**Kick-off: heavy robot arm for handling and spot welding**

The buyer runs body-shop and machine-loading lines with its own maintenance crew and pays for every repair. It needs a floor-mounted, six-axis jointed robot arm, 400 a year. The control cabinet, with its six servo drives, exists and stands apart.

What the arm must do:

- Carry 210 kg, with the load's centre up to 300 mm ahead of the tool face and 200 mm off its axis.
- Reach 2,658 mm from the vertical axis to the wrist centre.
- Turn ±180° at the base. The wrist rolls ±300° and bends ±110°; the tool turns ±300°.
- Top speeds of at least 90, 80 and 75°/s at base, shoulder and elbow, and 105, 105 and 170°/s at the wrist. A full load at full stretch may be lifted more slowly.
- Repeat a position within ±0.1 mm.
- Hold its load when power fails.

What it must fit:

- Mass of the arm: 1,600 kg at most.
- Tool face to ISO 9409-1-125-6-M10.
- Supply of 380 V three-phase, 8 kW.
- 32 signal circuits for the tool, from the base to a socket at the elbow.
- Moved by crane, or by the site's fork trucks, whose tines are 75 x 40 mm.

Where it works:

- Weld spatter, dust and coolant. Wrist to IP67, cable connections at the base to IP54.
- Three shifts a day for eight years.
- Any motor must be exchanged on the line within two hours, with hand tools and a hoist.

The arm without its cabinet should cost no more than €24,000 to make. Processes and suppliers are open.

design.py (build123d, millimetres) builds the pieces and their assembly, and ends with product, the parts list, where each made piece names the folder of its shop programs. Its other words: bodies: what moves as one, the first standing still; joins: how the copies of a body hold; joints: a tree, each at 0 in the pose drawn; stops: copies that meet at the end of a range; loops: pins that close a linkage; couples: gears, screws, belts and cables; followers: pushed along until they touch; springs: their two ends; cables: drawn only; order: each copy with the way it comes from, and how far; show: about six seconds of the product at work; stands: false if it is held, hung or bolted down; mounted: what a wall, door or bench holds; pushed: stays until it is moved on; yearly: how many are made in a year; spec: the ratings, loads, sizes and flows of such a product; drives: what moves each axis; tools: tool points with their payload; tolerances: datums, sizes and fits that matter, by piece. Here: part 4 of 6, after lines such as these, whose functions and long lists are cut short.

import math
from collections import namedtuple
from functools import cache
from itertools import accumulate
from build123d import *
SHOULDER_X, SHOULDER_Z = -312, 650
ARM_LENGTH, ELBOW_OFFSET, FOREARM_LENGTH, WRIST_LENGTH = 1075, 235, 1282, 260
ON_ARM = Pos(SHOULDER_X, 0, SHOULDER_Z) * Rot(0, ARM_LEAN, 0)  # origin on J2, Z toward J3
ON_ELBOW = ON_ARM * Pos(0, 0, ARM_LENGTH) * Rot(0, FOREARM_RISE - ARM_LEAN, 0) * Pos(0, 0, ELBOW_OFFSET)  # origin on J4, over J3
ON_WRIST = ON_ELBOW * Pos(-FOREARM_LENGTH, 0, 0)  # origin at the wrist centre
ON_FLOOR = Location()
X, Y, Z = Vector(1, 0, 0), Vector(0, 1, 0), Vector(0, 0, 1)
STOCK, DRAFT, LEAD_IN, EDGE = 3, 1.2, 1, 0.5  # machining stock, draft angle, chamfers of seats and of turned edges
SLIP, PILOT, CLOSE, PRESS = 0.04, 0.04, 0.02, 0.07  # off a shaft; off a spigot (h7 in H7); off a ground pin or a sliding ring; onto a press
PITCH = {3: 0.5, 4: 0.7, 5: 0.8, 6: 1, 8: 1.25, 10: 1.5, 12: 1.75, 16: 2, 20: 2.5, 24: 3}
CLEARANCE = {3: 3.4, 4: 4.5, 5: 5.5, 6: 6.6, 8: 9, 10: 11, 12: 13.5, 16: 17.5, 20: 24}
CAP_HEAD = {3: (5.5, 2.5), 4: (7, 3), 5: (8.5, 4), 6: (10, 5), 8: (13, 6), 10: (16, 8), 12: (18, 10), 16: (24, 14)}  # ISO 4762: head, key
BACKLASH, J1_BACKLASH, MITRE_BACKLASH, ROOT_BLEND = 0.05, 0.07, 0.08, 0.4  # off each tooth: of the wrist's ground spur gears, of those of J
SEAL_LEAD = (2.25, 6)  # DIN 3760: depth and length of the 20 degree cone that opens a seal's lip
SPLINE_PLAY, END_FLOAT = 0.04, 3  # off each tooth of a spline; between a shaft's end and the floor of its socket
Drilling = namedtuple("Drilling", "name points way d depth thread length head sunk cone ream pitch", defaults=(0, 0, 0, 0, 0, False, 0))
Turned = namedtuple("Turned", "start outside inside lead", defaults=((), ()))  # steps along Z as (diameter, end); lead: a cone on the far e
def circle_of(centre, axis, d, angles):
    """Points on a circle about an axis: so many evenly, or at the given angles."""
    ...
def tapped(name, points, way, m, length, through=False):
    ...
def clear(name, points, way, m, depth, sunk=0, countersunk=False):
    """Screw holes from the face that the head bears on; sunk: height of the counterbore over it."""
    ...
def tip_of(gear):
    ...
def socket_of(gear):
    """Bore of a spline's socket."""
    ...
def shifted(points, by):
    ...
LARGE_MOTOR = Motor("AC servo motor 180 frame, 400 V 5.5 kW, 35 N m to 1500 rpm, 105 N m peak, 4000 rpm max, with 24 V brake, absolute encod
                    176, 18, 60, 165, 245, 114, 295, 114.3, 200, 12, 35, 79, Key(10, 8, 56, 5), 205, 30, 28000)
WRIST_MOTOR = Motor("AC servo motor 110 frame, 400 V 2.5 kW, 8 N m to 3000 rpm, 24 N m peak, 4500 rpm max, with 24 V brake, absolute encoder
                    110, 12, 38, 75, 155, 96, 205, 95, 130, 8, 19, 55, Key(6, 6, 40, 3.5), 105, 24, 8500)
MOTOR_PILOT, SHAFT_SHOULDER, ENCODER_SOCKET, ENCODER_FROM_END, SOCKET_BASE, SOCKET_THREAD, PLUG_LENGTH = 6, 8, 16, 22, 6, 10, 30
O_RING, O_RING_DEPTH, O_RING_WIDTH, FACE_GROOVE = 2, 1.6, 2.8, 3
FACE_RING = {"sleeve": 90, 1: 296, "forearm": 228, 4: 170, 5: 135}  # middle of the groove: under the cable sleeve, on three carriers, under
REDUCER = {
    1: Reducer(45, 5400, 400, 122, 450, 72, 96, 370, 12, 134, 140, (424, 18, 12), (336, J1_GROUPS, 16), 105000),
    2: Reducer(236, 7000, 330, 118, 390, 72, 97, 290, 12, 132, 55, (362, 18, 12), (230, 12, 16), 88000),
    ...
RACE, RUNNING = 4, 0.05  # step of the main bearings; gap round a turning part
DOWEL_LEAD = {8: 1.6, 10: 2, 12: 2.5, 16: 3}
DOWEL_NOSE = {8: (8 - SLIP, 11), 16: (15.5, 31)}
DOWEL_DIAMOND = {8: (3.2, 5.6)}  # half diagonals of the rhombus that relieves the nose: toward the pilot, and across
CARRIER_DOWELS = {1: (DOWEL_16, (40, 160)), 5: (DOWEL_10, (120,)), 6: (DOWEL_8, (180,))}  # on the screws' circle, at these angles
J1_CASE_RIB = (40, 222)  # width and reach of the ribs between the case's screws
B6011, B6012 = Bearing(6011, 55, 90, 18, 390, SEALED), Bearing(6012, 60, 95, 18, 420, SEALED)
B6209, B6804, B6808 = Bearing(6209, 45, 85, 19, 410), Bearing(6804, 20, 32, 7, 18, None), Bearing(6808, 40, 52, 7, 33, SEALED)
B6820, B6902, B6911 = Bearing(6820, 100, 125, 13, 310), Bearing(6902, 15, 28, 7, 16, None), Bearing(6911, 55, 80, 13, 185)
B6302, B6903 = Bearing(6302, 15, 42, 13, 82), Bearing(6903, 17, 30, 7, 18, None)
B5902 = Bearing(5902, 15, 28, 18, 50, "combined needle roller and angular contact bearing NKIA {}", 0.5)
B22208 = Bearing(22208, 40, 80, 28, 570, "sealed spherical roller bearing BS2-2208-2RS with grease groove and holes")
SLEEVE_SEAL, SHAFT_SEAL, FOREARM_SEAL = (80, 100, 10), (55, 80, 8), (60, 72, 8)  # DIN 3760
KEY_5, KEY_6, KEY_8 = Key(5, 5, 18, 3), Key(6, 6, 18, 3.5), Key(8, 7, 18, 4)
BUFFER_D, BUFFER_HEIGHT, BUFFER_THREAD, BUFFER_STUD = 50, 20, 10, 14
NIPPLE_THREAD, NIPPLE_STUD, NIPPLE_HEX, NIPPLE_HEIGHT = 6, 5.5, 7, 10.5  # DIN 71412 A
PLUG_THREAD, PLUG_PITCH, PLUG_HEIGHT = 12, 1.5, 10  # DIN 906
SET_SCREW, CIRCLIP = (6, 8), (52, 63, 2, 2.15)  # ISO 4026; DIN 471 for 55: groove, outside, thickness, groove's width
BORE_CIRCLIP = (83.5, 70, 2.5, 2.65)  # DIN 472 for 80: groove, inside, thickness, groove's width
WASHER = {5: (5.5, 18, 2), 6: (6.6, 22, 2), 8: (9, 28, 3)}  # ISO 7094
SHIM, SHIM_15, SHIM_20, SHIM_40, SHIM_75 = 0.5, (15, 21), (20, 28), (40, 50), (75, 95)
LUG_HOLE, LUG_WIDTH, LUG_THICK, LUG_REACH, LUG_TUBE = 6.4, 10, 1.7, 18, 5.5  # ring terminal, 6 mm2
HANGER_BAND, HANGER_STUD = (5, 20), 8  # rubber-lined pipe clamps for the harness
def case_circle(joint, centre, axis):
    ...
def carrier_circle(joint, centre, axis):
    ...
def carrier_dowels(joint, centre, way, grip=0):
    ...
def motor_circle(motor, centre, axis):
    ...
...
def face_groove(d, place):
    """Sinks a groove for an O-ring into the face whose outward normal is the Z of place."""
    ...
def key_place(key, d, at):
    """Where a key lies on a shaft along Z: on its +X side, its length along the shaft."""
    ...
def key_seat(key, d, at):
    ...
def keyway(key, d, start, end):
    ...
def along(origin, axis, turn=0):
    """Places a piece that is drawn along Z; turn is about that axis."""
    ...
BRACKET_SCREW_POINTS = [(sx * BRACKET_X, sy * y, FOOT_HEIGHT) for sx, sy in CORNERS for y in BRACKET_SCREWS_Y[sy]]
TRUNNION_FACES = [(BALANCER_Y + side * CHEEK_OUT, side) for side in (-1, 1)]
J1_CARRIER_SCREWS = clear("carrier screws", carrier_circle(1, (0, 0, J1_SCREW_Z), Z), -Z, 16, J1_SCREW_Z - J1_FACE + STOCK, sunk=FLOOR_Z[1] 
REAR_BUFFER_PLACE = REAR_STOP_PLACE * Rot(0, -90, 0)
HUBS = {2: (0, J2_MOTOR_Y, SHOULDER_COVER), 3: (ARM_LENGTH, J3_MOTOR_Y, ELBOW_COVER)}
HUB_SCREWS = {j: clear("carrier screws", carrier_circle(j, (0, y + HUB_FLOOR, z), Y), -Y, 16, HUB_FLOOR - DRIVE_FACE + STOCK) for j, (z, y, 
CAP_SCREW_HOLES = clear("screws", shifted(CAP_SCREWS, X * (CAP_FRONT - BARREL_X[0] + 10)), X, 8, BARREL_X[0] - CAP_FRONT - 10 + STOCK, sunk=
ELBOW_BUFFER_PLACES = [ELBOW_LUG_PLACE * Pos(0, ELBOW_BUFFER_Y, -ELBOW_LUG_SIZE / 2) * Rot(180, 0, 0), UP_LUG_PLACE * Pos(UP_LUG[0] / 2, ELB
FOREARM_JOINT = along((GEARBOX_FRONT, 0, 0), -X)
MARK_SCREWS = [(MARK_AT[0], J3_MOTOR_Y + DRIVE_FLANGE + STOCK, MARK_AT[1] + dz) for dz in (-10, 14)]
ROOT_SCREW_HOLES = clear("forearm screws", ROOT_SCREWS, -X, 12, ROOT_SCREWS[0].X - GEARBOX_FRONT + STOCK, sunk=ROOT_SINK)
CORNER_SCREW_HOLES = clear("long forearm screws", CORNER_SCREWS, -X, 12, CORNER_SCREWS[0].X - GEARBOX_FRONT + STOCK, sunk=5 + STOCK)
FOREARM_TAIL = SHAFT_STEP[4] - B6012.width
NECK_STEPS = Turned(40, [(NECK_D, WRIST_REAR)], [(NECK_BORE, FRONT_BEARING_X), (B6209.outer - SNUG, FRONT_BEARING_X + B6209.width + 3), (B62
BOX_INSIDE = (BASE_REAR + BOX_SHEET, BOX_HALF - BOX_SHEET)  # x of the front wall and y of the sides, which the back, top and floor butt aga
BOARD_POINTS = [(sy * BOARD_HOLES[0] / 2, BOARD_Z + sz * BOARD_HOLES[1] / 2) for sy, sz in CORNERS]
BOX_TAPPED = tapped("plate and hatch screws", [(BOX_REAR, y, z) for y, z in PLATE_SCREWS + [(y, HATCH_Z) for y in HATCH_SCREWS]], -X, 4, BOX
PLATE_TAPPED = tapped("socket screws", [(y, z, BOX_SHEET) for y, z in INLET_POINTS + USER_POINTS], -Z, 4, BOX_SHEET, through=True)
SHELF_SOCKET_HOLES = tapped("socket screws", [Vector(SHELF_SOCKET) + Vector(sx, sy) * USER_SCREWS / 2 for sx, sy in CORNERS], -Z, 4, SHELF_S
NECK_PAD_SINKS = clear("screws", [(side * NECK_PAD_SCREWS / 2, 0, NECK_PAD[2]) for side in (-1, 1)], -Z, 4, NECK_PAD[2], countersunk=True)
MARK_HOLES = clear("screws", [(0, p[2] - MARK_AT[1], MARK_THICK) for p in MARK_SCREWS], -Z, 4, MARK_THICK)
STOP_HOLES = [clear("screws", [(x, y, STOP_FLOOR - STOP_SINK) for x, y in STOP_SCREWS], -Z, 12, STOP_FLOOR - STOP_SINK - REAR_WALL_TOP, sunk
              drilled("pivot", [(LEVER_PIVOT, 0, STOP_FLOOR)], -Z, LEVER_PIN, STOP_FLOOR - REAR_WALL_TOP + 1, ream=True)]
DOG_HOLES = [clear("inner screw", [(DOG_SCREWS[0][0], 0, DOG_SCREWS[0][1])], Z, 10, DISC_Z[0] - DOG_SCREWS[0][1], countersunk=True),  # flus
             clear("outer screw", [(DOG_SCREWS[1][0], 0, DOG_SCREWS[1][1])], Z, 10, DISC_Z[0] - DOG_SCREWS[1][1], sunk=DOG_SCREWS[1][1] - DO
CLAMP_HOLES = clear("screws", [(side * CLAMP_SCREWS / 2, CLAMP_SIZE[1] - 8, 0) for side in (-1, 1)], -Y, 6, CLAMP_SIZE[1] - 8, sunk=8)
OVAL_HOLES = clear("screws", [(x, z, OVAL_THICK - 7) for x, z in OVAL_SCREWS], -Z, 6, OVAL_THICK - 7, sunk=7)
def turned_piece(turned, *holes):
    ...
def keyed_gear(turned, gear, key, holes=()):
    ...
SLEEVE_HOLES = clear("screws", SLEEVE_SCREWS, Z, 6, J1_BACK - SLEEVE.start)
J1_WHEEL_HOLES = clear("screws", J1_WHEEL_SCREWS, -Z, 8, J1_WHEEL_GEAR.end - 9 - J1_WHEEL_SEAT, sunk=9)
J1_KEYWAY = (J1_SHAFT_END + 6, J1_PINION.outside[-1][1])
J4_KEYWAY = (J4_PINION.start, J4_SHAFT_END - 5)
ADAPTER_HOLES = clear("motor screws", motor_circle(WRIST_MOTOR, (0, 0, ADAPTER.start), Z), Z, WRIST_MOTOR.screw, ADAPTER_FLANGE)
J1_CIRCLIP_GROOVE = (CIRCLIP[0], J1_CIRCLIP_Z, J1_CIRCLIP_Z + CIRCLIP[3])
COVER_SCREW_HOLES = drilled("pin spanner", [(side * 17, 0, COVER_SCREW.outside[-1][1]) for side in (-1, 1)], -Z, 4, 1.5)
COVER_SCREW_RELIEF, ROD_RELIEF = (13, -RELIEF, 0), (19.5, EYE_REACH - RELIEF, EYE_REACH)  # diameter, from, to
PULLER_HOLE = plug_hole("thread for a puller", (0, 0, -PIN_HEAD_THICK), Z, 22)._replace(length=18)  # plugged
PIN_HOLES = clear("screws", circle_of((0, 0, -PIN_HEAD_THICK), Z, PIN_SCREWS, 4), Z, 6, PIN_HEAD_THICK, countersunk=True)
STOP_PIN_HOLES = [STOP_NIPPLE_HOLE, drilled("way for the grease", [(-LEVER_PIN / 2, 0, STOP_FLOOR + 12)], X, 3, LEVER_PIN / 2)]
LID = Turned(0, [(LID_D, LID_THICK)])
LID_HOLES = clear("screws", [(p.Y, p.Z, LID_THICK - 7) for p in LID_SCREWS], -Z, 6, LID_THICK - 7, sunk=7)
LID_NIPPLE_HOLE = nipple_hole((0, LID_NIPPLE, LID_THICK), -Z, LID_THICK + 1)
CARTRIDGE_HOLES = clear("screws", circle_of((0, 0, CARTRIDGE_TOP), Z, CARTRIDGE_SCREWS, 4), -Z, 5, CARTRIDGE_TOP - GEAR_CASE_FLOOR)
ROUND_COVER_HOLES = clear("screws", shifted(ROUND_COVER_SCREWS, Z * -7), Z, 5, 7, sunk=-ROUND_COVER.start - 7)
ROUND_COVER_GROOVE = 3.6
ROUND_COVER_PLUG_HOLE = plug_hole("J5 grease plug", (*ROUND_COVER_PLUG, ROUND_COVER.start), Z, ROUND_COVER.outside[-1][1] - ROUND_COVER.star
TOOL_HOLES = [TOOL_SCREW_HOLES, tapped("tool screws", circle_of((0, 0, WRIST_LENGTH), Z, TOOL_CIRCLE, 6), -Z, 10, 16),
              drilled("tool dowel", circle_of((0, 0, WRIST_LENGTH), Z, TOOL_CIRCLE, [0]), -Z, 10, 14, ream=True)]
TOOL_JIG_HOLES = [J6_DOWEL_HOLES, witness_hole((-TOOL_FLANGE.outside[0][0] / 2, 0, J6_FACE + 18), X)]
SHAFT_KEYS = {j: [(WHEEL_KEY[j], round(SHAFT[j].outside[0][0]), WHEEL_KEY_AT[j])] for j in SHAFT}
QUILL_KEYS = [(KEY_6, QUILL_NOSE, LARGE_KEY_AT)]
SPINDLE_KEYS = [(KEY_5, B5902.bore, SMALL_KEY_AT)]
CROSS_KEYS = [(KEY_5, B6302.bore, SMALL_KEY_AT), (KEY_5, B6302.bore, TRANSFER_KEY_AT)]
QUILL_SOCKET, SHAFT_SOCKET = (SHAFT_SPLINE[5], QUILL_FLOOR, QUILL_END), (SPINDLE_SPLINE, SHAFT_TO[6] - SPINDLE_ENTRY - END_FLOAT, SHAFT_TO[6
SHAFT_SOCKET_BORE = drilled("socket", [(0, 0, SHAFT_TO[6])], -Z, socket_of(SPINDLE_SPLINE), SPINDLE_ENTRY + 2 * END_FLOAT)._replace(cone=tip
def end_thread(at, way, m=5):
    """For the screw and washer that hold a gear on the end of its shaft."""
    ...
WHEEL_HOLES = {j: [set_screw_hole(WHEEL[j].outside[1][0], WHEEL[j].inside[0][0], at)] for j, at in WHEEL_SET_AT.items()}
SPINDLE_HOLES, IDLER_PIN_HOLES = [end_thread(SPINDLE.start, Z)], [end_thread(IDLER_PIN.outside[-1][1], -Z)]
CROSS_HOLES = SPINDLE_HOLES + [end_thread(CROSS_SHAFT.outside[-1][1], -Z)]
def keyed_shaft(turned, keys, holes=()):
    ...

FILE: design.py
def make_j1_pinion():
    with BuildPart() as pinion:
        revolve(Plane.XZ * section(J1_PINION), Axis.Z)
        hob(J1_PINION_GEAR)
        keyway(LARGE_MOTOR.key, LARGE_MOTOR.shaft, *J1_KEYWAY)
        groove(*J1_CIRCLIP_GROOVE)
    return pinion.part


def make_cover_screw():
    with BuildPart() as screw:
        add(turned_piece(COVER_SCREW, COVER_SCREW_HOLES))
        groove(*COVER_SCREW_RELIEF)
    return screw.part


def make_cable_stub():
    return turned_piece(STUB)


def make_barrel_lid():
    return turned_piece(LID, LID_HOLES, LID_NIPPLE_HOLE)


def make_balancer_rod():
    with BuildPart() as rod:
        add(turned_piece(ROD))
        groove(*ROD_RELIEF)
    return rod.part


def make_spring_seat():
    return turned_piece(SPRING_SEAT)


def make_trunnion_pin():
    return turned_piece(TRUNNION, PULLER_HOLE, PIN_HOLES)


def make_crank_pin():
    return turned_piece(CRANKPIN, PULLER_HOLE, PIN_HOLES)


def make_stop_pin():
    return turned_piece(STOP_PIN, *STOP_PIN_HOLES)


def make_eye_spacer():
    return turned_piece(EYE_SPACER)


def coil(which):
    """The room that a coil spring takes at its fitted length."""
    with BuildPart() as spring:
        Cylinder(SPRINGS[which].outer / 2, SPRING_FITTED[which], align=UP)
        Cylinder(SPRINGS[which].outer / 2 - SPRINGS[which].wire, SPRING_FITTED[which], align=UP, mode=CUT)
    return spring.part


def make_outer_spring():
    return coil("Outer")


def make_middle_spring():
    return coil("Middle")


def make_inner_spring():
    return coil("Inner")


def make_j4_pinion():
    with BuildPart() as pinion:
        revolve(Plane.XZ * section(J4_PINION), Axis.Z)
        hob(PINION_GEAR[4])
        keyway(WRIST_MOTOR.key, WRIST_MOTOR.shaft, *J4_KEYWAY)
    return pinion.part


def adapter_sketch():
    return centred(0, 0, WRIST_MOTOR.square, WRIST_MOTOR.square, WRIST_MOTOR.square // 16)


def make_motor_adapter():
    with BuildPart() as adapter:
        revolve(Plane.XZ * section(ADAPTER), Axis.Z)
        add(prism(adapter_sketch(), Z, ADAPTER.start - 1, ADAPTER_NOSE[1] + 1), mode=Mode.INTERSECT)
        ring_groove(WRIST_MOTOR.pilot, ADAPTER_GROOVE)
        drill(ADAPTER_HOLES)
    return adapter.part


def make_wrist_pinion(joint):
    return keyed_gear(PINION[joint], PINION_GEAR[joint], WRIST_MOTOR.key)


def make_central_gear(joint):
    return keyed_gear(WHEEL[joint], WHEEL_GEAR[joint], WHEEL_KEY[joint], WHEEL_HOLES.get(joint, ()))


def splined_shaft(turned, keys, teeth, neck, holes=()):
    with BuildPart() as shaft:
        add(keyed_shaft(turned, keys, holes))
        groove(*neck)
        hob(teeth)
    return shaft.part


def make_j4_shaft():
    return splined_shaft(SHAFT[4], SHAFT_KEYS[4], SHAFT_SPLINE[4], SHAFT_NECK[4])


def make_j5_shaft():
    return splined_shaft(SHAFT[5], SHAFT_KEYS[5], SHAFT_SPLINE[5], SHAFT_NECK[5])


def make_j6_shaft():
    with BuildPart() as shaft:
        add(keyed_shaft(SHAFT[6], SHAFT_KEYS[6], [SHAFT_SOCKET_BORE]))
        spline_socket(*SHAFT_SOCKET)
    return shaft.part


def make_j5_quill():
    with BuildPart() as quill:
        add(keyed_shaft(QUILL, QUILL_KEYS))
        spline_socket(*QUILL_SOCKET)
    return quill.part


def make_j6_spindle():
    return splined_shaft(SPINDLE, SPINDLE_KEYS, SPINDLE_SPLINE, SPINDLE_NECK, SPINDLE_HOLES)


def make_cross_shaft():
    return keyed_shaft(CROSS_SHAFT, CROSS_KEYS, holes=CROSS_HOLES)


def make_bearing_cartridge():
    with BuildPart() as cartridge:
        add(turned_piece(CARTRIDGE, CARTRIDGE_HOLES))
        ring_groove(CARTRIDGE_PILOT, CARTRIDGE_GROOVE)
    return cartridge.part


def make_transfer_gear():
    return keyed_gear(TRANSFER, TRANSFER_GEAR, KEY_5)


def make_idler_gear():
    with BuildPart() as idler:
        revolve(Plane.XZ * section(IDLER), Axis.Z)
        hob(TRANSFER_GEAR)
    return idler.part


def make_idler_pin():
    return turned_piece(IDLER_PIN, *IDLER_PIN_HOLES)


def ring_groove(d, at):
    """Groove for an O-ring in a spigot of that diameter."""
    groove(d - 2 * O_RING_DEPTH, at - O_RING_WIDTH / 2, at + O_RING_WIDTH / 2)


def make_round_cover():
    with BuildPart() as cover:
        revolve(Plane.XZ * section(ROUND_COVER), Axis.Z)
        ring_groove(ROUND_COVER.outside[1][0], ROUND_COVER_GROOVE)
        drill(ROUND_COVER_HOLES, ROUND_COVER_PLUG_HOLE)
    return cover.part


def make_tool_flange():
    return turned_piece(TOOL_FLANGE, *TOOL_HOLES, *TOOL_JIG_HOLES)


# ------------------------------------------------------------------ bought: servo motors. Flange on z = 0, shaft toward +Z, sockets toward +X
MOTOR_GROOVE = 2.6


def motor_section(m):
    """A square with its corners drawn in to pass the flange screws."""
    with BuildSketch() as body:
        RectangleRounded(m.square, 2 * m.notch, 3)
        RectangleRounded(2 * m.notch, m.square, 3)
    return body.sketch


def socket_points(m):
    """Shoulder and thread of the power socket and of the encoder socket."""
    return [(Vector(m.square / 2 + SOCKET_BASE, 0, -m.socket_at), m.socket), (Vector(m.cap / 2 + SOCKET_BASE, 0, ENCODER_FROM_END - m.length), ENCODER_SOCKET)]


def motor_socket(at, d):
    add(prism(centred(0, at.Z, d + 8, d + 8, 3), X, at.X - SOCKET_BASE - 1, at.X))
    add(round_bar(at, X, d, SOCKET_THREAD))
    add(round_bar(at + X * 2, X, d - 6, SOCKET_THREAD), mode=CUT)


def rotor_steps(m, gap=0):
    return Turned(12 - m.length - gap, [(m.shaft / 2 + 2 * gap, 10 - m.brake - gap), (m.shaft + 2 * gap, -m.stator - 30 - gap), (m.square * 0.6 + 2 * gap, -m.stator - 22 + gap),
                                        (m.shaft + 2 * gap, 14 - m.stator - gap), (m.square / 2 + 2 * gap, -m.flange - 8 + gap), (m.shaft + 6 + 2 * gap, SHAFT_SHOULDER), (m.shaft - SLIP, m.shaft_length)])


def rotor_room(m):
    steps = rotor_steps(m, RUNNING)
    corners = [(d / 2, z) for k, (d, end) in enumerate(steps.outside) for z in (steps.outside[k - 1][1] if k else steps.start, end)]
    add(spun(outline([(0, steps.start), *corners, (0, m.shaft_length)])), mode=CUT)


def motor_screw_holes(m):
    return clear("flange screws", motor_circle(m, (0, 0, -m.flange), Z), Z, m.screw, m.flange)


def make_motor_stator(m):
    with BuildPart() as stator:
        extrude(motor_section(m), m.stator, dir=-Z)
        extrude(centred(0, 0, m.square, m.square, m.square // 16), m.flange, dir=-Z)
        Cylinder((m.pilot - PILOT) / 2, MOTOR_PILOT, align=UP)
        ring_groove(m.pilot, MOTOR_GROOVE)
        add([round_bar(p, Z, CLEARANCE[m.screw], m.flange) for p in motor_screw_holes(m).points], mode=CUT)
        rotor_room(m)
    return stator.part


def make_motor_brake(m):
    with BuildPart() as brake:
        add(prism(motor_section(m), Z, -m.brake, -m.stator))
        motor_socket(*socket_points(m)[0])
        rotor_room(m)
    return brake.part


def make_motor_encoder(m):
    with BuildPart() as encoder:
        add(prism(centred(0, 0, m.cap, m.cap, 12), Z, -m.length, -m.brake))
        fillet(encoder.faces().sort_by(Axis.Z)[0].edges(), 3)
        add([round_bar(p, Z, CAP_HEAD[m.screw][0] + 3, m.length) for p in motor_circle(m, (0, 0, -m.length), Z)], mode=CUT)
        motor_socket(*socket_points(m)[1])
        rotor_room(m)
    return encoder.part


def motor_key_at(m):
    return m.shaft_length - m.key.length / 2 - 7


def shaft_thread(m):
    return tapped("end thread", [(0, 0, m.shaft_length)], -Z, 12 if m is LARGE_MOTOR else 6, 0.8 * m.shaft)


def make_motor_rotor(m):
    with BuildPart() as rotor:
        revolve(Plane.XZ * section(rotor_steps(m)), Axis.Z)
        key_seat(m.key, m.shaft, motor_key_at(m))
        drill(shaft_thread(m))
    return rotor.part


def make_plug(d):
    """Keyed right-angle plug, its coupling nut on z = 0; the cable leaves toward +X."""
    with BuildPart() as plug:
        revolve(Plane.XZ * section(Turned(0, [(d + 7, SOCKET_THREAD + 3), (d + 2, PLUG_LENGTH)])), Axis.Z)
        add(round_bar((0, 0, PLUG_LENGTH - 8.5), X, 14, d / 2 + 8))
        Cylinder(d / 2, SOCKET_THREAD + 1, align=UP, mode=CUT)
    return plug.part


# ------------------------------------------------------------------ bought: cycloidal reducers
CLOSED_BACK = {1: SLEEVE_SEAL[0] + 2 * RUNNING, 6: 44}  # cases with a back plate, and the hole in it, through which J6 takes its grease
THREADED_CASE = {1: tapped("sleeve screws", [(p.X, p.Y, 0) for p in SLEEVE_SCREWS], Z, 6, 9)._replace(depth=9.5), 5: tapped("cover screws", ROUND_COVER_SCREWS, Z, 5, 11)}
J1_INPUT_HOLES = tapped("wheel screws", [(p.X, p.Y, J1_WHEEL_SEAT - J1_BACK) for p in J1_WHEEL_SCREWS], -Z, 8, 16)

SCREW_SEAT, CASE_SINK = {4: 31, 5: 20}, 9  # these two carriers are bolted through from behind
J1_DRAIN = plug_hole("drain", circle_of((0, 0, J1_DRAIN_Z - J1_BACK), Z, REDUCER[1].body, [J1_DRAIN_ANGLE])[0], -X.rotate(Axis.Z, J1_DRAIN_ANGLE), 14)._replace(length=11)
J6_PORT = plug_hole("grease port", (0, 0, REDUCER[6].length), -Z, 18)  # reached through the tool flange
# Input shafts: (start, end, collar's middle, steps inside)
DRIVE_INPUT = (MOTOR_PILOT + 3 - DRIVE_BACK, 116, 90, [(LARGE_MOTOR.shaft, LARGE_MOTOR.shaft_length + 2 - DRIVE_BACK)])
REDUCER_INPUT = {1: (14, J1_WHEEL_SEAT - J1_BACK, 60, [(84, J1_WHEEL_SEAT - J1_BACK)]), 2: DRIVE_INPUT, 3: DRIVE_INPUT,
                 4: (SHAFT_SPLINE[4].start - J4_BACK, 58, 40, [(socket_of(SHAFT_SPLINE[4]), SHAFT_TO[4] + END_FLOAT - J4_BACK), (46, 58)]),
                 5: (14, -LARGE_MITRE.back - J5_BACK, 36, []), 6: (-CROSS_X[1] + SMALL_MITRE.back - J6_BACK, 56, 36, [])}
INPUT_STUB = {5: (20, -QUILL.start - J5_BACK), 6: (B6302.bore, SPINDLE.start - CROSS_X[1] - J6_BACK)}  # diameter, end; a mitre gear slides onto its key, and the end screw clamps it
INPUT_KEY = {5: (KEY_6, 20, -LARGE_KEY_AT - J5_BACK), 6: (KEY_5, B6302.bore, SMALL_KEY_AT - CROSS_X[1] - J6_BACK)}
INPUT_HOLES = {1: J1_INPUT_HOLES, 5: end_thread(INPUT_STUB[5][1], -Z, 8), 6: end_thread(INPUT_STUB[6][1], Z)}
CASE_GROOVE = {1: 62, 2: 62, 3: 62, 4: 7, 5: 24, 6: 3.2}


def stepped(d, start, end, collar, width, gap=0):
    r = d / 2 + gap
    return spun(outline([(0, start - gap), (r, start - gap), (r, collar - width - gap), (r + RACE, collar - width - gap), (r + RACE, collar + width + gap), (r, collar + width + gap), (r, end + gap), (0, end + gap)]))


def case_holes(joint):
    r = REDUCER[joint]
    if joint == 5:
        return clear("case screws", case_circle(5, (0, 0, CASE_SINK), Z), Z, 8, r.flange_to - CASE_SINK, sunk=CASE_SINK)
    return clear("case screws", case_circle(joint, (0, 0, r.flange_to), Z), -Z, r.case_screws[2], r.flange_to - r.flange_from)


def carrier_holes(joint):
    r = REDUCER[joint]
    if joint in SCREW_SEAT:
        seat = SCREW_SEAT[joint]
        return clear("carrier screws", carrier_circle(joint, (0, 0, seat), Z), Z, r.carrier_screws[2], r.length - seat, sunk=seat - r.carrier_from)
    return tapped("carrier screws", carrier_circle(joint, (0, 0, r.length), Z), -Z, r.carrier_screws[2], 1.9 * r.carrier_screws[2])


def make_reducer_case(joint):
    r = REDUCER[joint]
    steps = [(r.body - PILOT, r.flange_from)] * bool(r.flange_from) + [(r.flange, r.flange_to), (r.body - PILOT, r.case_length)]
    with BuildPart() as case:
        revolve(Plane.XZ * section(Turned(0, steps)), Axis.Z)
        add(stepped(r.carrier, r.carrier_from if joint in CLOSED_BACK else -1, r.length, r.case_length / 2, r.case_length / 4, RUNNING), mode=CUT)
        if joint in CLOSED_BACK:
            add(round_bar((0, 0, -1), Z, CLOSED_BACK[joint], 20), mode=CUT)
        ring_groove(r.body, CASE_GROOVE[joint])
        if joint == 1:
            face_groove(FACE_RING["sleeve"], Rot(180, 0, 0))
            rib = prism(rectangle(r.body / 2 - 4, J1_CASE_RIB[1], -J1_CASE_RIB[0] / 2, J1_CASE_RIB[0] / 2, 2), Z, r.flange_to - 1, r.case_length - EDGE)
            add([rib.rotate(Axis.Z, 360 / r.case_screws[1] * k) for k in range(r.case_screws[1])])
            drill(J1_DRAIN)
        holes = case_holes(joint)
        drill(holes._replace(depth=holes.depth - 1), *[THREADED_CASE[joint]] if joint in THREADED_CASE else [])
    return case.part


def make_reducer_carrier(joint):
    r, (start, end, collar, _) = REDUCER[joint], REDUCER_INPUT[joint]
    with BuildPart() as carrier:
        add(stepped(r.carrier - PILOT, r.carrier_from, r.length, r.case_length / 2, r.case_length / 4))
        chamfer(carrier.faces().sort_by(Axis.Z)[-1].edges(), EDGE)
        if joint in (4, 5):
            add(round_bar((0, 0, r.length), Z, (NECK_STEPS.inside[-1][0] if joint == 4 else HEAD_MOUTH) - SLIP, CARRIER_SPIGOT))
            add(round_bar((0, 0, end if joint == 4 else r.length), Z, B6012.outer - 12 if joint == 4 else LARGE_MITRE.hub + 6, r.length), mode=CUT)
        add(stepped(r.hub, start if joint == 5 else -1, end + (joint == 5) * r.length, collar, 8, RUNNING), mode=CUT)
        if joint in FACE_RING:
            face_groove(FACE_RING[joint], Pos(0, 0, r.length))
        drill(carrier_holes(joint), *[J6_PORT] * (joint == 6))
        if joint in CARRIER_DOWELS:
            drill(carrier_dowels(joint, (0, 0, r.length), -Z))
    return carrier.part


def make_reducer_input(joint):
    r, (start, end, collar, bores) = REDUCER[joint], REDUCER_INPUT[joint]
    with BuildPart() as shaft:
        add(stepped(r.hub - SLIP * (joint == 1), start, end, collar, 8))
        for d, to in bores:
            add(round_bar((0, 0, start), Z, d, to - start), mode=CUT)
        if joint in INPUT_STUB:
            d, to = INPUT_STUB[joint]
            add(prism(disc(0, 0, d - CLOSE), Z, collar, to))
            key_seat(*INPUT_KEY[joint])
        if joint in INPUT_HOLES:
            drill(INPUT_HOLES[joint])
        elif joint == 4:
            add(prism(disc(0, 0, tip_of(SHAFT_SPLINE[4]) + 2 * EDGE), Z, start, start + 2, taper=45), mode=CUT)
            spline_socket(SHAFT_SPLINE[4], start, bores[0][1])
        else:
            keyway(LARGE_MOTOR.key, bores[0][0], start, bores[0][1])
            add(spun(outline([(r.hub / 2 - SEAL_LEAD[0], start), (r.hub / 2, start), (r.hub / 2, start + SEAL_LEAD[1])])), mode=CUT)
    return shaft.part


# ------------------------------------------------------------------ bought: gears, bearings, seals, fasteners, sockets
def mitre_front(mitre):
    """Height of the flat at a mitre gear's small end."""
    cone = mitre.module * mitre.teeth * math.sqrt(0.5)
    return (cone + 1.6 * mitre.module) * math.sqrt(0.5) * (1 - mitre.face / cone)


def make_mitre(mitre, bore, key, holes=()):
    """Stock mitre gear with lapped teeth, 20 degrees, with its apex at the origin, its hub toward +Z and a tooth on +X."""
    m, z, alpha, lean = mitre.module, mitre.teeth, math.radians(20), math.sqrt(0.5)
    cone = m * z * lean
    inner, back = 1 - mitre.face / cone, mitre.back - SHIM
    at = lambda height, scale=1: ((cone + height) * lean * scale, (cone - height) * lean * scale)
    inv = lambda a: math.tan(a) - a
    gap = lambda h: (cone + h) * ((math.pi * m / 2 + MITRE_BACKLASH) / (2 * cone) - inv(alpha) + inv(math.acos(min(1, cone * math.cos(alpha) / (cone + h)))))
    heights = [-1.25 * m, -0.6 * m, 0, 0.55 * m, 1.1 * m]
    flank = [(at(h)[0], gap(h), at(h)[1]) for h in heights]
    with BuildPart() as gear:
        add(spun(outline([(bore / 2, mitre_front(mitre)), at(-1.6 * m, inner), at(m, inner), at(m), at(-2 * m), (mitre.hub / 2, at(-2 * m)[1]), (mitre.hub / 2, back - 1),
                          (bore / 2 + 2, back - 1), (bore / 2 + 2, back), (bore / 2, back)])))
        tooth_gap = Solid.make_loft([Wire.make_polygon([Vector(x, y * side, w) * scale for side in (1, -1) for x, y, w in flank[::side]]) for scale in (inner - 0.1, 1.1)], ruled=True)
        add([tooth_gap.rotate(Axis.Z, 360 / z * (k + 0.5)) for k in range(z)], mode=CUT)
        keyway(key, bore, 0, mitre.back + 1)
        drill(*holes)
    return gear.part


def bearing_ring(b, outer):
    shoulder, race = b.bore / 2 + 0.16 * (b.outer - b.bore), min(b.width, 0.6 * (b.outer - b.bore))
    with BuildPart() as ring:
        with BuildSketch(Plane.XZ):
            add(rectangle(shoulder + RUNNING, b.outer / 2, 0, b.width, 0.3) if outer else rectangle(b.bore / 2, shoulder, 0, b.width, 0.3))
            if outer and b.cage:
                add([rectangle(shoulder, shoulder + 2, z - b.cage, z + b.cage) for z in (0, b.width)], mode=CUT)
            with Locations((shoulder + race / 12, b.width / 2)):  # raceway
                Circle(race / 6 + RUNNING * (not outer), mode=Mode.ADD if outer else CUT)
        revolve(axis=Axis.Z)
    return ring.part


def make_needle_bearing(b):
    with BuildPart() as bearing:
        revolve(Plane.XZ * rectangle((b.bore + SLIP) / 2, b.outer / 2, 0, b.width, 0.5), Axis.Z)
    return bearing.part


def make_lip_seal(d, outer, width):
    """DIN 3760 A; the air side lies on z = 0."""
    r, room = d / 2, (outer - d) / 2
    ring = [(0.93, 0), (1, 0.1), (1, 0.9), (0.93, 1), (0.76, 1), (0.72, 0.95), (0.72, 0.28)]
    lip = [(0.3, 0.28), (0.25, 0.42), (0.36, 0.66), (0.3, 0.95), (0.23, 0.95), (0, 0.72), (0.2, 0.28), (0.22, 0)]
    return spun(outline([(r + a * room, b * width) for a, b in ring] + [(r + a * width, b * width) for a, b in lip]))


def make_o_ring(bore):
    with BuildPart() as ring:
        Torus((bore + O_RING) / 2, O_RING / 2)
    return ring.part


def make_face_ring(use):
    return make_o_ring(FACE_RING[use] - O_RING)


def make_key(key):
    return prism(stadium(0, 0, key.length, key.width), Z, 0, key.height)


def make_ring(bore, outer, length):
    return spun(rectangle(bore / 2, outer / 2, 0, length))


def make_shim(bore, outer):
    return make_ring(bore + 0.1, outer - 0.2, SHIM)


def hexagon(across):
    with BuildSketch() as sketch:
        RegularPolygon(across / 2, 6, major_radius=False)
    return sketch.sketch


@cache
def make_screw(standard, m, length):
    """Socket screws; the face that bears on the work lies on z = 0, or the top of a countersunk head."""
    (head, key), tip = CAP_HEAD[m], [(m / 2, 0.3 * PITCH[m] - length), (m / 2 - 0.3 * PITCH[m], -length), (0, -length)]
    top, crown = {"ISO4762": (m, [(head / 2 - m / 10, m), (head / 2, 0.9 * m), (head / 2, 0), (m / 2, 0)]),
                  "ISO7380": (0.55 * m, [(0.4 * m, 0.55 * m), (0.72 * m, 0.33 * m), (0.875 * m, 0.08 * m), (0.875 * m, 0), (m / 2, 0)]),
                  "ISO10642": (0, [(1.12 * m, 0), (m / 2, -0.62 * m)]),
                  "shear-head": (0.9 * m, [(head / 2, 0.9 * m), (head / 2, 0), (m / 2, 0)])}[standard]
    with BuildPart() as screw:
        revolve(Plane.XZ * outline([(0, top), *crown, *tip]), Axis.Z)
        if standard != "shear-head":  # drawn as assembled: its hexagon has sheared off
            add(prism(hexagon(key if standard == "ISO4762" else 0.6 * m), Z, top - 0.4 * m, top), mode=CUT)
    return screw.part


def make_lock_nut(m, across, height, overall):
    with BuildPart() as nut:
        extrude(hexagon(across), height, dir=Z)
        extrude(disc(0, 0, 0.9 * across), overall, dir=Z)
        Hole(m / 2)
    return nut.part


def make_set_screw():
    m, length = SET_SCREW
    with BuildPart() as screw:
        revolve(Plane.XZ * outline([(0, 0), (m / 2, 0), (m / 2, 0.6 - length), (m / 2 - 0.6, -length), (0, -length)]), Axis.Z)
        add(prism(hexagon(m / 2), Z, -3, 0), mode=CUT)
    return screw.part


def make_circlip():
    root, outer, thick, _ = CIRCLIP
    with BuildPart() as clip:
        add(make_ring(root, outer, thick))
        add(prism(rectangle(0, outer, -3, 3), Z, 0, thick), mode=CUT)
    return clip.part


def make_bore_circlip():
    root, inner, thick, _ = BORE_CIRCLIP
    with BuildPart() as clip:
        add(make_ring(inner, root, thick))
        add(prism(rectangle(0, root, -8, 8), Z, 0, thick), mode=CUT)
    return clip.part


def make_dowel(d, length):
    """ISO 8734, plain or with a stepped or diamond nose; the lead lies on z = 0, and a diamond's lands lie along Y."""
    lead = DOWEL_LEAD[d]
    nose, step = DOWEL_NOSE.get(d, (d, lead))
    with BuildPart() as pin:
        with Locations((0, 0, step)):
            Cylinder(d / 2, length - step, align=UP)
        fillet(pin.edges().sort_by(Axis.Z)[-1], 0.08 * d)
        if step > lead:
            with Locations((0, 0, lead)):
                Cylinder(nose / 2, step - lead, align=UP)
        Cone(nose / 2 - lead * math.tan(math.radians(15)), nose / 2, lead, align=UP)
        if d in DOWEL_DIAMOND:
            u, v = DOWEL_DIAMOND[d]
            add(prism(disc(0, 0, 3 * d) - outline([(u, 0), (0, v), (-u, 0), (0, -v)]), Z, 0, step), mode=CUT)
    return pin.part


def make_nipple():
    with BuildPart() as nipple:
        revolve(Plane.XZ * outline([(1, -NIPPLE_STUD), (NIPPLE_THREAD / 2, -NIPPLE_STUD), (NIPPLE_THREAD / 2, 3), (2.2, 5.5), (3.25, 7.5, 1), (2, NIPPLE_HEIGHT), (1, NIPPLE_HEIGHT)]), Axis.Z)
        extrude(hexagon(NIPPLE_HEX) - disc(0, 0, 2), 3, dir=Z)
    return nipple.part


def make_screw_plug():
    with BuildPart() as plug:
        add(prism(disc(0, 0, PLUG_THREAD), Z, -PLUG_HEIGHT, 0))
        add(prism(hexagon(6), Z, -5, 0), mode=CUT)
    return plug.part


def make_buffer():
    with BuildPart() as buffer:
        revolve(Plane.XZ * outline([(0, -BUFFER_STUD), (BUFFER_THREAD / 2, -BUFFER_STUD), (BUFFER_THREAD / 2, 0), (BUFFER_D / 2, 0), (BUFFER_D / 2, BUFFER_HEIGHT, 4), (0, BUFFER_HEIGHT)]), Axis.Z)
    return buffer.part


def make_stop_pad():
    return prism(centred(0, 0, *STOP_PAD[:2]), Z, 0, STOP_PAD[2])


def make_inlet():
    length, width, height = INLET_SIZE
    with BuildPart() as inlet:
        extrude(centred(0, 0, length, width, 4), 4, dir=Z)
        extrude(centred(0, 0, INLET_CUT[0] + 7, width, 4), height, dir=Z)
        extrude(centred(0, 0, INLET_CUT[0] - 2, INLET_CUT[1] - 2, 3), INLET_DEPTH, dir=-Z)
        add(prism(centred(0, 0, INLET_CUT[0] - 4, INLET_CUT[1] - 4, 3), Z, 4, height), mode=CUT)
        with GridLocations(*INLET_SCREWS, 2, 2):
            Hole(CLEARANCE[4] / 2)
    return inlet.part


def make_user_socket():
    with BuildPart() as socket:
        extrude(centred(0, 0, USER_FLANGE, USER_FLANGE, 4), 4, dir=Z)
        add(prism(disc(0, 0, USER_CUT - 1), Z, -INLET_DEPTH, USER_HEIGHT))
        add(prism(disc(0, 0, USER_CUT - 6), Z, 5, USER_HEIGHT), mode=CUT)
        with GridLocations(USER_SCREWS, USER_SCREWS, 2, 2):
            Hole(CLEARANCE[4] / 2)
    return socket.part


def make_harness_clamp(bore, height):
    """Two rubber-lined halves, drawn as one, on a stud that points to -Z; the harness runs along X."""
    band, width = HANGER_BAND
    with BuildPart() as clamp:
        add(prism(disc(0, height, bore + 2 * band), X, -width / 2, width / 2))
        add(prism(centred(0, height, bore + 2 * band + 20, 8, 2), X, -width / 2 + 2, width / 2 - 2))
        add(prism(hexagon(13), Z, 0, height - bore / 2))
        add(prism(disc(0, 0, 8), Z, -HANGER_STUD, 0))
        add(prism(disc(0, height, bore), X, -width, width), mode=CUT)
    return clamp.part


def make_harness_bush():
    (bore, end), start = STUB.inside[0], STUB.start
    with BuildPart() as bush:
        revolve(Plane.XZ * outline([(BUNDLE[0] / 2, start - 3, 2), (bore / 2 + 3, start - 3), (bore / 2 + 3, start), (bore / 2, start), (bore / 2, end), (bore / 2 + 3, end),
                                    (bore / 2 + 3, end + 3), (BUNDLE[0] / 2, end + 3, 2)]), Axis.Z)
    return bush.part


def make_sleeve_bush():
    """Sits tight in an end of the cable sleeve, which lies on z = 0."""
    r = SLEEVE.inside[0][0] / 2 + 0.3
    return spun(outline([(EDGE_BORE / 2, -6, 5), (r + 6, -6, 2), (r + 6, 0), (r, 0), (r, 12), (EDGE_BORE / 2, 12, 2)]))


def make_earth_lug():
    with BuildPart() as lug:
        extrude(belt([(0, 0, LUG_WIDTH / 2), (LUG_REACH - 6, 0, LUG_TUBE / 2 - 0.5)]), LUG_THICK, dir=Z)
        add(prism(centred(0, LUG_TUBE / 2, LUG_TUBE, LUG_TUBE, 2.5), X, LUG_REACH - 8, LUG_REACH))
        Hole(LUG_HOLE / 2)
    return lug.part


def make_standoff():
    with BuildPart() as standoff:
        extrude(hexagon(5.5), STANDOFF, dir=Z)
        Hole(3 / 2)
    return standoff.part

# ------------------------------------------------------------------ where things sit
def meshing(driver, follower, direction, turned):
    """Turn of a follower that lies in that direction from its driver, so that their teeth mesh."""
    return direction + 180 + 180 / follower + (direction - turned) * driver / follower


J1_PINION_TURN = 0
J1_WHEEL_TURN = meshing(J1_PINION_TEETH, J1_WHEEL_TEETH, 90, J1_PINION_TURN) % (360 / J1_WHEEL_TEETH)
SHAFTS = ON_ELBOW * along((0, 0, 0), -X)
QUILLS = ON_WRIST * along((0, 0, 0), X)
J1_WHEEL_PLACE = Rot(0, 0, J1_WHEEL_TURN)
REDUCER_AT = {1: Pos(0, 0, J1_BACK), 2: along((SHOULDER_X, J2_MOTOR_Y + DRIVE_BACK, SHOULDER_Z), Y), 3: ON_ELBOW * along((0, J3_MOTOR_Y + DRIVE_BACK, -ELBOW_OFFSET), Y),
              4: SHAFTS * Pos(0, 0, J4_BACK), 5: ON_WRIST * along((0, J5_BACK, 0), Y), 6: ON_WRIST * along((-J6_BACK, 0, 0), -X)}
CARRIER_AT = {**REDUCER_AT, 2: ON_ARM * along((0, J2_MOTOR_Y + DRIVE_BACK, 0), Y), 3: ON_ARM * along((0, J3_MOTOR_Y + DRIVE_BACK, ARM_LENGTH), Y)}
MOTOR = {j: LARGE_MOTOR if j <= 3 else WRIST_MOTOR for j in REDUCER}
MOTOR_AT = {1: along((0, J1_MOTOR_Y, J1_MOTOR_Z), -Z), 2: along((SHOULDER_X, J2_MOTOR_Y, SHOULDER_Z), Y, 90), 3: ON_ELBOW * along((0, J3_MOTOR_Y, -ELBOW_OFFSET), Y, 90),
            **{j: ON_ELBOW * along((-MOTOR_FROM[j], at.Y, at.Z), -X, 90 if j == 4 else 180) for j, at in WRIST_MOTOR_AT.items()}}
ADAPTER_AT = MOTOR_AT[4] * Pos(0, 0, -MOTOR_FROM[4])
PINION_AT = {j: ON_ELBOW * along((0, at.Y, at.Z), -X, meshing(WRIST_WHEEL_TEETH, WRIST_PINION_TEETH, -WRIST_MOTOR_ANGLE[j], 0)) for j, at in WRIST_MOTOR_AT.items()}
ROTOR_AT = {1: MOTOR_AT[1], 2: MOTOR_AT[2], 3: MOTOR_AT[3], **{j: place * Pos(0, 0, MOTOR_FROM[j]) for j, place in PINION_AT.items()}}

# In each mitre pair one gear has a tooth, and the other a gap, on the line where they meet.
J5_WHEEL_AT = ON_WRIST * along((0, 0, 0), -Y, 180 / LARGE_MITRE.teeth)
CROSS_AT = [ON_WRIST * along((x, 0, 0), Y, 180 / SMALL_MITRE.teeth * first) for x, first in zip(CROSS_X, (1, 0))]
IDLER_TURN = meshing(TRANSFER_TEETH, TRANSFER_TEETH, 180, 180 / SMALL_MITRE.teeth)
CROSS_TURN = meshing(TRANSFER_TEETH, TRANSFER_TEETH, 180, IDLER_TURN) % (360 / TRANSFER_TEETH)
CROSS_AT[1] *= Rot(0, 0, CROSS_TURN)
IDLER_AT = ON_WRIST * along((-TRANSFER_PITCH, 0, 0), Y, IDLER_TURN)
J6_WHEEL_AT = ON_WRIST * along((CROSS_X[1], 0, 0), -X, 180 / SMALL_MITRE.teeth - CROSS_TURN)
CARTRIDGE_AT = [ON_WRIST * along((x, 0, 0), Y) for x in CROSS_X]
INPUT_AT = {1: J1_WHEEL_PLACE * REDUCER_AT[1], 2: REDUCER_AT[2] * Rot(0, 0, 90), 3: REDUCER_AT[3] * Rot(0, 0, 90), 4: REDUCER_AT[4],
            5: REDUCER_AT[5] * Rot(0, 0, -180 / LARGE_MITRE.teeth), 6: J6_WHEEL_AT * Pos(0, 0, J6_BACK + CROSS_X[1])}

BRACKETS = {side: [Pos(sx * BRACKET_X, 0, 0) * Rot(0, 0, 90 * side) for sx in (-1, 1)] for side in (-1, 1)}
UPRIGHT = Pos(0, BRACKET_PLATE / 2, BRACKET_Z) * Rot(90, 0, 0)
ON_PLATE = along((BOX_REAR + FOAM_SQUEEZED, 0, 0), X)
ON_FOAM = Pos(0, 0, -(FOAM + FOAM_SQUEEZED) / 2)  # a gasket, drawn as cut, under the face that squeezes it
BOX_PAD_PLACES = [along((BOX_PAD_AT[0], side * BOX_HALF, BOX_PAD_AT[1]), Y * side) for side in (-1, 1)]
ON_BOARD = along((BOX_REAR - BOX_SHEET - STANDOFF - BOARD_THICK, 0, BOARD_Z), X)  # the cells face the hatch
CLAMP_AT = [ON_ARM * Pos(SHOULDER_CLAMP), ON_ARM * Pos(ELBOW_CLAMP) * Rot(0, 180, 0), ON_ELBOW * Pos(SHELF_CLAMP) * Rot(90, 0, 0)]
STUB_AT = [place * Pos(0, CLAMP_SIZE[1] / 2, 0) for place in CLAMP_AT[:2]]
HANGER_AT = [along(DECK_CLAMP, -Z), along(FLOOR_CLAMP, Z, 180), ON_ELBOW * along(SHELF_HANGER, Z, -45), along(J1_CLAMP, -Y, 90), along(J2_CLAMP, Z, 180)]
BUFFER_AT = [REAR_BUFFER_PLACE, ON_ARM * FRONT_BUFFER_PLACE, *(ON_ELBOW * place for place in ELBOW_BUFFER_PLACES)]  # J2 back and forward, J3 down and up
EARTH_LUG_AT = [along((BOX_REAR - BOX_SHEET, *EARTH_AT), -X, 180), along(DECK_EARTH, -Z), ON_ARM * along(ARM_EARTH, Y, 90)]  # on bare metal
COVER_AT = [ON_ARM * along((0, y + HUB_COVER, z), Y) for z, y, _ in HUBS.values()]
ALONG_BARREL, ALONG_ROD, ACROSS_EYE = ON_BARREL * along((0, 0, 0), X), ON_ROD * along((0, 0, 0), X), ON_ROD * along((0, 0, 0), Y)
ON_LID = ALONG_BARREL * Pos(0, 0, BARREL_X[1])
TRUNNION_PIN_AT, CRANK_PIN_AT = [along((TRUNNION_X, y, TRUNNION_Z), -Y * side) for y, side in TRUNNION_FACES], ON_ARM * along((CRANK, CRANK_TOP, 0), -Y)
ON_OVAL = ON_WRIST * along((0, TILT_CHEEK_Y + GASKET_SQUEEZED, 0), Y)
ON_ROUND_COVER = REDUCER_AT[5]
ON_FLANGE = ON_WRIST * along((0, 0, 0), -X)
ON_MARK = ON_ELBOW * along((MARK_AT[0], MARK_SCREWS[0][1], MARK_AT[1]), Y, 180)
IN_GROOVE = Pos(0, 0, O_RING / 2 - O_RING_DEPTH)
FACE_AT = {"sleeve": REDUCER_AT[1] * Rot(180, 0, 0), "forearm": ON_ELBOW * FOREARM_JOINT, **{j: CARRIER_AT[j] * Pos(0, 0, REDUCER[j].length) for j in (1, 4, 5)}}
WRIST_STOP_AT = [ON_WRIST * along((NECK_PAD_X, 0, side * NECK_FLAT), Z * side) for side in (-1, 1)]

# Bearings: name -> (size, place, body of the inner ring, body of the outer ring). Those of the J4 shaft are sealed, and keep the grease in the elbow's gear room.
BEARINGS = {
    "J1 wheel bearing": (B6820, Pos(0, 0, J1_WHEEL_BEARING_Z), "j1 input", "turret"),
    "J1 pinion bearing": (B6011, Pos(0, J1_MOTOR_Y, J1_PINION_BEARING_Z), "j1 rotor", "turret"),
    "Eye bearing": (B22208, ACROSS_EYE * Pos(0, 0, -B22208.width / 2), "arm", "rod"),
    "J6 shaft bearing": (B6804, SHAFTS * Pos(0, 0, REAR_BEARING_AT), "j6 shaft", "elbow"),
    "J5 shaft bearing": (B6804, SHAFTS * Pos(0, 0, SHAFT_FROM[5]), "j6 shaft", "j5 shaft"),
    "J4 inner bearing": (B6808, SHAFTS * Pos(0, 0, SHAFT_FROM[4]), "j5 shaft", "j4 shaft"),
    "J4 shaft bearing": (B6012, SHAFTS * Pos(0, 0, FOREARM_TAIL), "j4 shaft", "elbow"),
    "Quill front bearing": (B6209, QUILLS * Pos(0, 0, FRONT_BEARING_X), "j5 shaft", "wrist"),
    "Quill rear bearing": (B6012, QUILLS * Pos(0, 0, REAR_BEARING_X), "j5 shaft", "wrist"),
    "Spindle front bearing": (B5902, QUILLS * Pos(0, 0, INNER_BEARING_X[0]), "j6 shaft", "j5 shaft"),
    "Spindle rear bearing": (B6903, QUILLS * Pos(0, 0, INNER_BEARING_X[1]), "j6 shaft", "j5 shaft"),
    "Trunnion bearing": (B6911, CARTRIDGE_AT[0] * Pos(0, 0, TRUNNION_BEARING_Y), "tilt", "wrist"),
    **{f"{which} cross {end} bearing": (B6302, place * Pos(0, 0, y), body, "tilt") for which, place, body in zip(("Rear", "Front"), CARTRIDGE_AT, ("rear cross", "front cross"))
       for end, y in (("left", SMALL_MITRE.back), ("right", CARTRIDGE_TOP - B6302.width))},
    **{f"Idler {end} bearing": (B6902, IDLER_AT * Pos(0, 0, y), "tilt", "idler") for end, y in (("left", TRANSFER_GEAR.start), ("right", TRANSFER_GEAR.end - B6902.width))},
}

# Keys: name -> (size, place, body)
KEYS = {
    **{f"J{j} motor": (m.key, ROTOR_AT[j] * key_place(m.key, m.shaft, motor_key_at(m)), f"j{j} rotor") for j, m in MOTOR.items()},
    **{f"J{j} shaft": (seat[0], SHAFTS * key_place(*seat), f"j{j} shaft") for j, (seat,) in SHAFT_KEYS.items()},
    "Quill": (KEY_6, QUILLS * key_place(*QUILL_KEYS[0]), "j5 shaft"),
    "Spindle": (KEY_5, QUILLS * key_place(*SPINDLE_KEYS[0]), "j6 shaft"),
    **{f"{body} {k}": (KEY_5, place * key_place(*seat), body) for body, place in zip(("rear cross", "front cross"), CROSS_AT) for k, seat in enumerate(CROSS_KEYS)},
    **{f"J{j} input": (seat[0], INPUT_AT[j] * key_place(*seat), f"j{j} input") for j, seat in INPUT_KEY.items()},
}


def heads(place, holes, lift=0):
    """Places of the screws in these holes."""
    return [place * Location(Plane(p - holes.way * lift, z_dir=-holes.way)) for p in holes.points]


def heads_at(place, points, way):
    return heads(place, Drilling("", [Vector(p) for p in points], way, 0, 0))


# Washers on the ends of shafts: use -> (thread, body, place of the face that they bear on)
SHAFT_ENDS = {
    **{f"j{j} pinion": (6, f"j{j} rotor", PINION_AT[j] * Pos(0, 0, PINION_TO[j])) for j in PINION},
    "j5 wheel": (8, "j5 input", J5_WHEEL_AT * along((0, 0, mitre_front(LARGE_MITRE)), -Z)),
    **{f"{body} mitre": (5, body, place * along((0, 0, mitre_front(SMALL_MITRE)), -Z)) for body, place in zip(("j6 shaft", "rear cross", "front cross", "j6 input"), (QUILLS, *CROSS_AT, J6_WHEEL_AT))},
    **{f"{body} gear": (5, body, place * Pos(0, 0, TRANSFER_GEAR.end)) for body, place in zip(("rear cross", "front cross"), CROSS_AT)},
    "idler": (5, "tilt", IDLER_AT * Pos(0, 0, IDLER_PIN.outside[-1][1])),
}
# Shim packs: use -> (size, body, place). One behind each mitre gear sets its mounting distance, and so the contact pattern and a backlash of 0.1
SHIMS = {
    **{f"{body} mitre": (size, body, place * Pos(0, 0, mitre.back - SHIM)) for body, place, mitre, size in (
        ("j5 shaft", QUILLS, LARGE_MITRE, SHIM_40), ("j5 input", J5_WHEEL_AT, LARGE_MITRE, SHIM_20), ("j6 shaft", QUILLS, SMALL_MITRE, SHIM_15),
        ("rear cross", CROSS_AT[0], SMALL_MITRE, SHIM_15), ("front cross", CROSS_AT[1], SMALL_MITRE, SHIM_15), ("j6 input", J6_WHEEL_AT, SMALL_MITRE, SHIM_15))},
    "quill bearing": (SHIM_75, "wrist", QUILLS * Pos(0, 0, REAR_BEARING_X + B6012.width)),
}
END_SCREW_LENGTH = {"j5 pinion": 20, "j6 pinion": 12, "j5 wheel": 12}

# All screws go in with thread locker; cap screws are class 12.9.
# Screws: use -> (standard, thread, length, body, places)
CAP, BUTTON, SUNK, SHEAR = "ISO4762", "ISO7380", "ISO10642", "shear-head"  # the last keep the balancer shut
CASE_BODY, CARRIER_BODY = {1: "base", 2: "turret", 3: "elbow", 4: "elbow", 5: "tilt", 6: "tilt"}, {1: "turret", 2: "arm", 3: "arm", 4: "wrist", 5: "wrist", 6: "flange"}
MOTOR_BODY = {j: "turret" if j <= 2 else "elbow" for j in MOTOR}
INPUT_BODY = {1: "j1 input", 2: "j2 rotor", 3: "j3 rotor", 4: "j4 shaft", 5: "j5 input", 6: "j6 input"}
SCREWS = {
    "bracket": (CAP, 16, 60, "base", heads_at(ON_FLOOR, shifted(BRACKET_SCREW_POINTS, Z * BRACKET_FOOT), -Z)),
    "stop block": (CAP, 12, 35, "base", heads(ON_FLOOR, STOP_HOLES[0])),
    "box": (CAP, 8, 20, "base", heads_at(ON_FLOOR, [(BOX_INSIDE[0], y, z) for y, z in BOX_SCREWS], -X)),
    "plate": (CAP, 4, 10, "base", heads(ON_FLOOR, BOX_TAPPED, FOAM_SQUEEZED + BOX_SHEET)),
    "socket": (CAP, 4, 8, "base", heads(ON_PLATE, PLATE_TAPPED, 4)),
    "standoff": (BUTTON, 3, 8, "base", heads_at(ON_FLOOR, [(BOX_REAR, y, z) for y, z in BOARD_POINTS], -X)),
    "board": (CAP, 3, 6, "base", heads_at(ON_FLOOR, [(BOX_REAR - BOX_SHEET - STANDOFF - BOARD_THICK, y, z) for y, z in BOARD_POINTS], X)),
    "earth": (BUTTON, 6, 16, "base", heads_at(ON_FLOOR, [(BOX_REAR, *EARTH_AT)], -X)),
    **{f"{body} earth": (BUTTON, 6, 10, body, [place * Pos(0, 0, LUG_THICK)]) for body, place in zip(("base", "arm"), EARTH_LUG_AT[1:])},
    "shelf socket": (CAP, 4, 10, "elbow", heads(ON_ELBOW, SHELF_SOCKET_HOLES, 4)),
    "sleeve": (CAP, 6, 16, "base", heads(ON_FLOOR, SLEEVE_HOLES)),
    **{f"j{j} case": (CAP, REDUCER[j].case_screws[2], length, CASE_BODY[j], heads(REDUCER_AT[j], case_holes(j))) for j, length in {1: 45, 2: 45, 3: 45, 4: 35, 5: 20, 6: 25}.items()},
    "j1 wheel": (CAP, 8, 30, "j1 input", heads(J1_WHEEL_PLACE, J1_WHEEL_HOLES)),
    "j1 pinion": (CAP, 12, 40, "j1 rotor", heads_at(ON_FLOOR, [(0, J1_MOTOR_Y, J1_PINION.inside[0][1])], Z)),
    "j1 carrier": (CAP, 16, 80, "turret", heads(ON_FLOOR, J1_CARRIER_SCREWS)),
    "dog inner": (SUNK, 10, 30, "turret", heads(ON_FLOOR, DOG_HOLES[0])),
    "dog outer": (CAP, 10, 50, "turret", heads(ON_FLOOR, DOG_HOLES[1])),
    **{f"j{j} motor": (CAP, m.screw, {1: 35, 2: 30, 3: 30, 4: 30}.get(j, 20), MOTOR_BODY[j], heads(MOTOR_AT[j], motor_screw_holes(m))) for j, m in MOTOR.items()},
    **{f"j{j} carrier": (CAP, 16, 55, "arm", heads(ON_ARM, holes)) for j, holes in HUB_SCREWS.items()},
    "arm clamp": (CAP, 6, 65, "arm", [p for place in CLAMP_AT[:2] for p in heads(place, CLAMP_HOLES)]),
    "shelf clamp": (CAP, 6, 65, "elbow", heads(CLAMP_AT[2], CLAMP_HOLES)),
    "shelf": (CAP, 8, 20, "elbow", heads_at(ON_ELBOW, [(x, ELBOW_WALL_Y[1] + SHELF_SHEET, z) for x, z in SHELF_SCREWS], -Y)),
    "mark": (CAP, 4, 16, "elbow", heads(ON_MARK, MARK_HOLES)),
    "cap": (SHEAR, 8, 60, "barrel", heads(ON_BARREL, CAP_SCREW_HOLES)),
    "lid": (SHEAR, 6, 12, "barrel", heads(ON_LID, LID_HOLES)),
    "trunnion pins": (SUNK, 6, 20, "turret", [p for place in TRUNNION_PIN_AT for p in heads(place, PIN_HOLES)]),
    "crank pin": (SUNK, 6, 20, "arm", heads(CRANK_PIN_AT, PIN_HOLES)),
    **{use: (CAP if m == 6 else BUTTON, m, END_SCREW_LENGTH.get(use, 10), body, [place * Pos(0, 0, WASHER[m][2])]) for use, (m, body, place) in SHAFT_ENDS.items()},
    "j4 pinion": (CAP, 6, 30, "j4 rotor", [PINION_AT[4] * Pos(0, 0, J4_PINION.inside[1][1])]),
    "forearm": (CAP, 12, 35, "elbow", heads(ON_ELBOW, ROOT_SCREW_HOLES)),
    "forearm corner": (CAP, 12, 150, "elbow", heads(ON_ELBOW, CORNER_SCREW_HOLES)),
    "j4 carrier": (CAP, 10, 80, "wrist", heads(REDUCER_AT[4], carrier_holes(4))),
    "wrist stop": (SUNK, 4, 10, "wrist", [p for place in WRIST_STOP_AT for p in heads(place, NECK_PAD_SINKS)]),
    "j5 carrier": (CAP, 10, 60, "wrist", heads(REDUCER_AT[5], carrier_holes(5))),
    **{f"{which} cartridge": (CAP, 5, 16, "tilt", heads(place, CARTRIDGE_HOLES)) for which, place in zip(("rear", "front"), CARTRIDGE_AT)},
    "round cover": (CAP, 5, 16, "tilt", heads(ON_ROUND_COVER, ROUND_COVER_HOLES)),
    "oval cover": (CAP, 6, 25, "tilt", heads(ON_OVAL, OVAL_HOLES)),
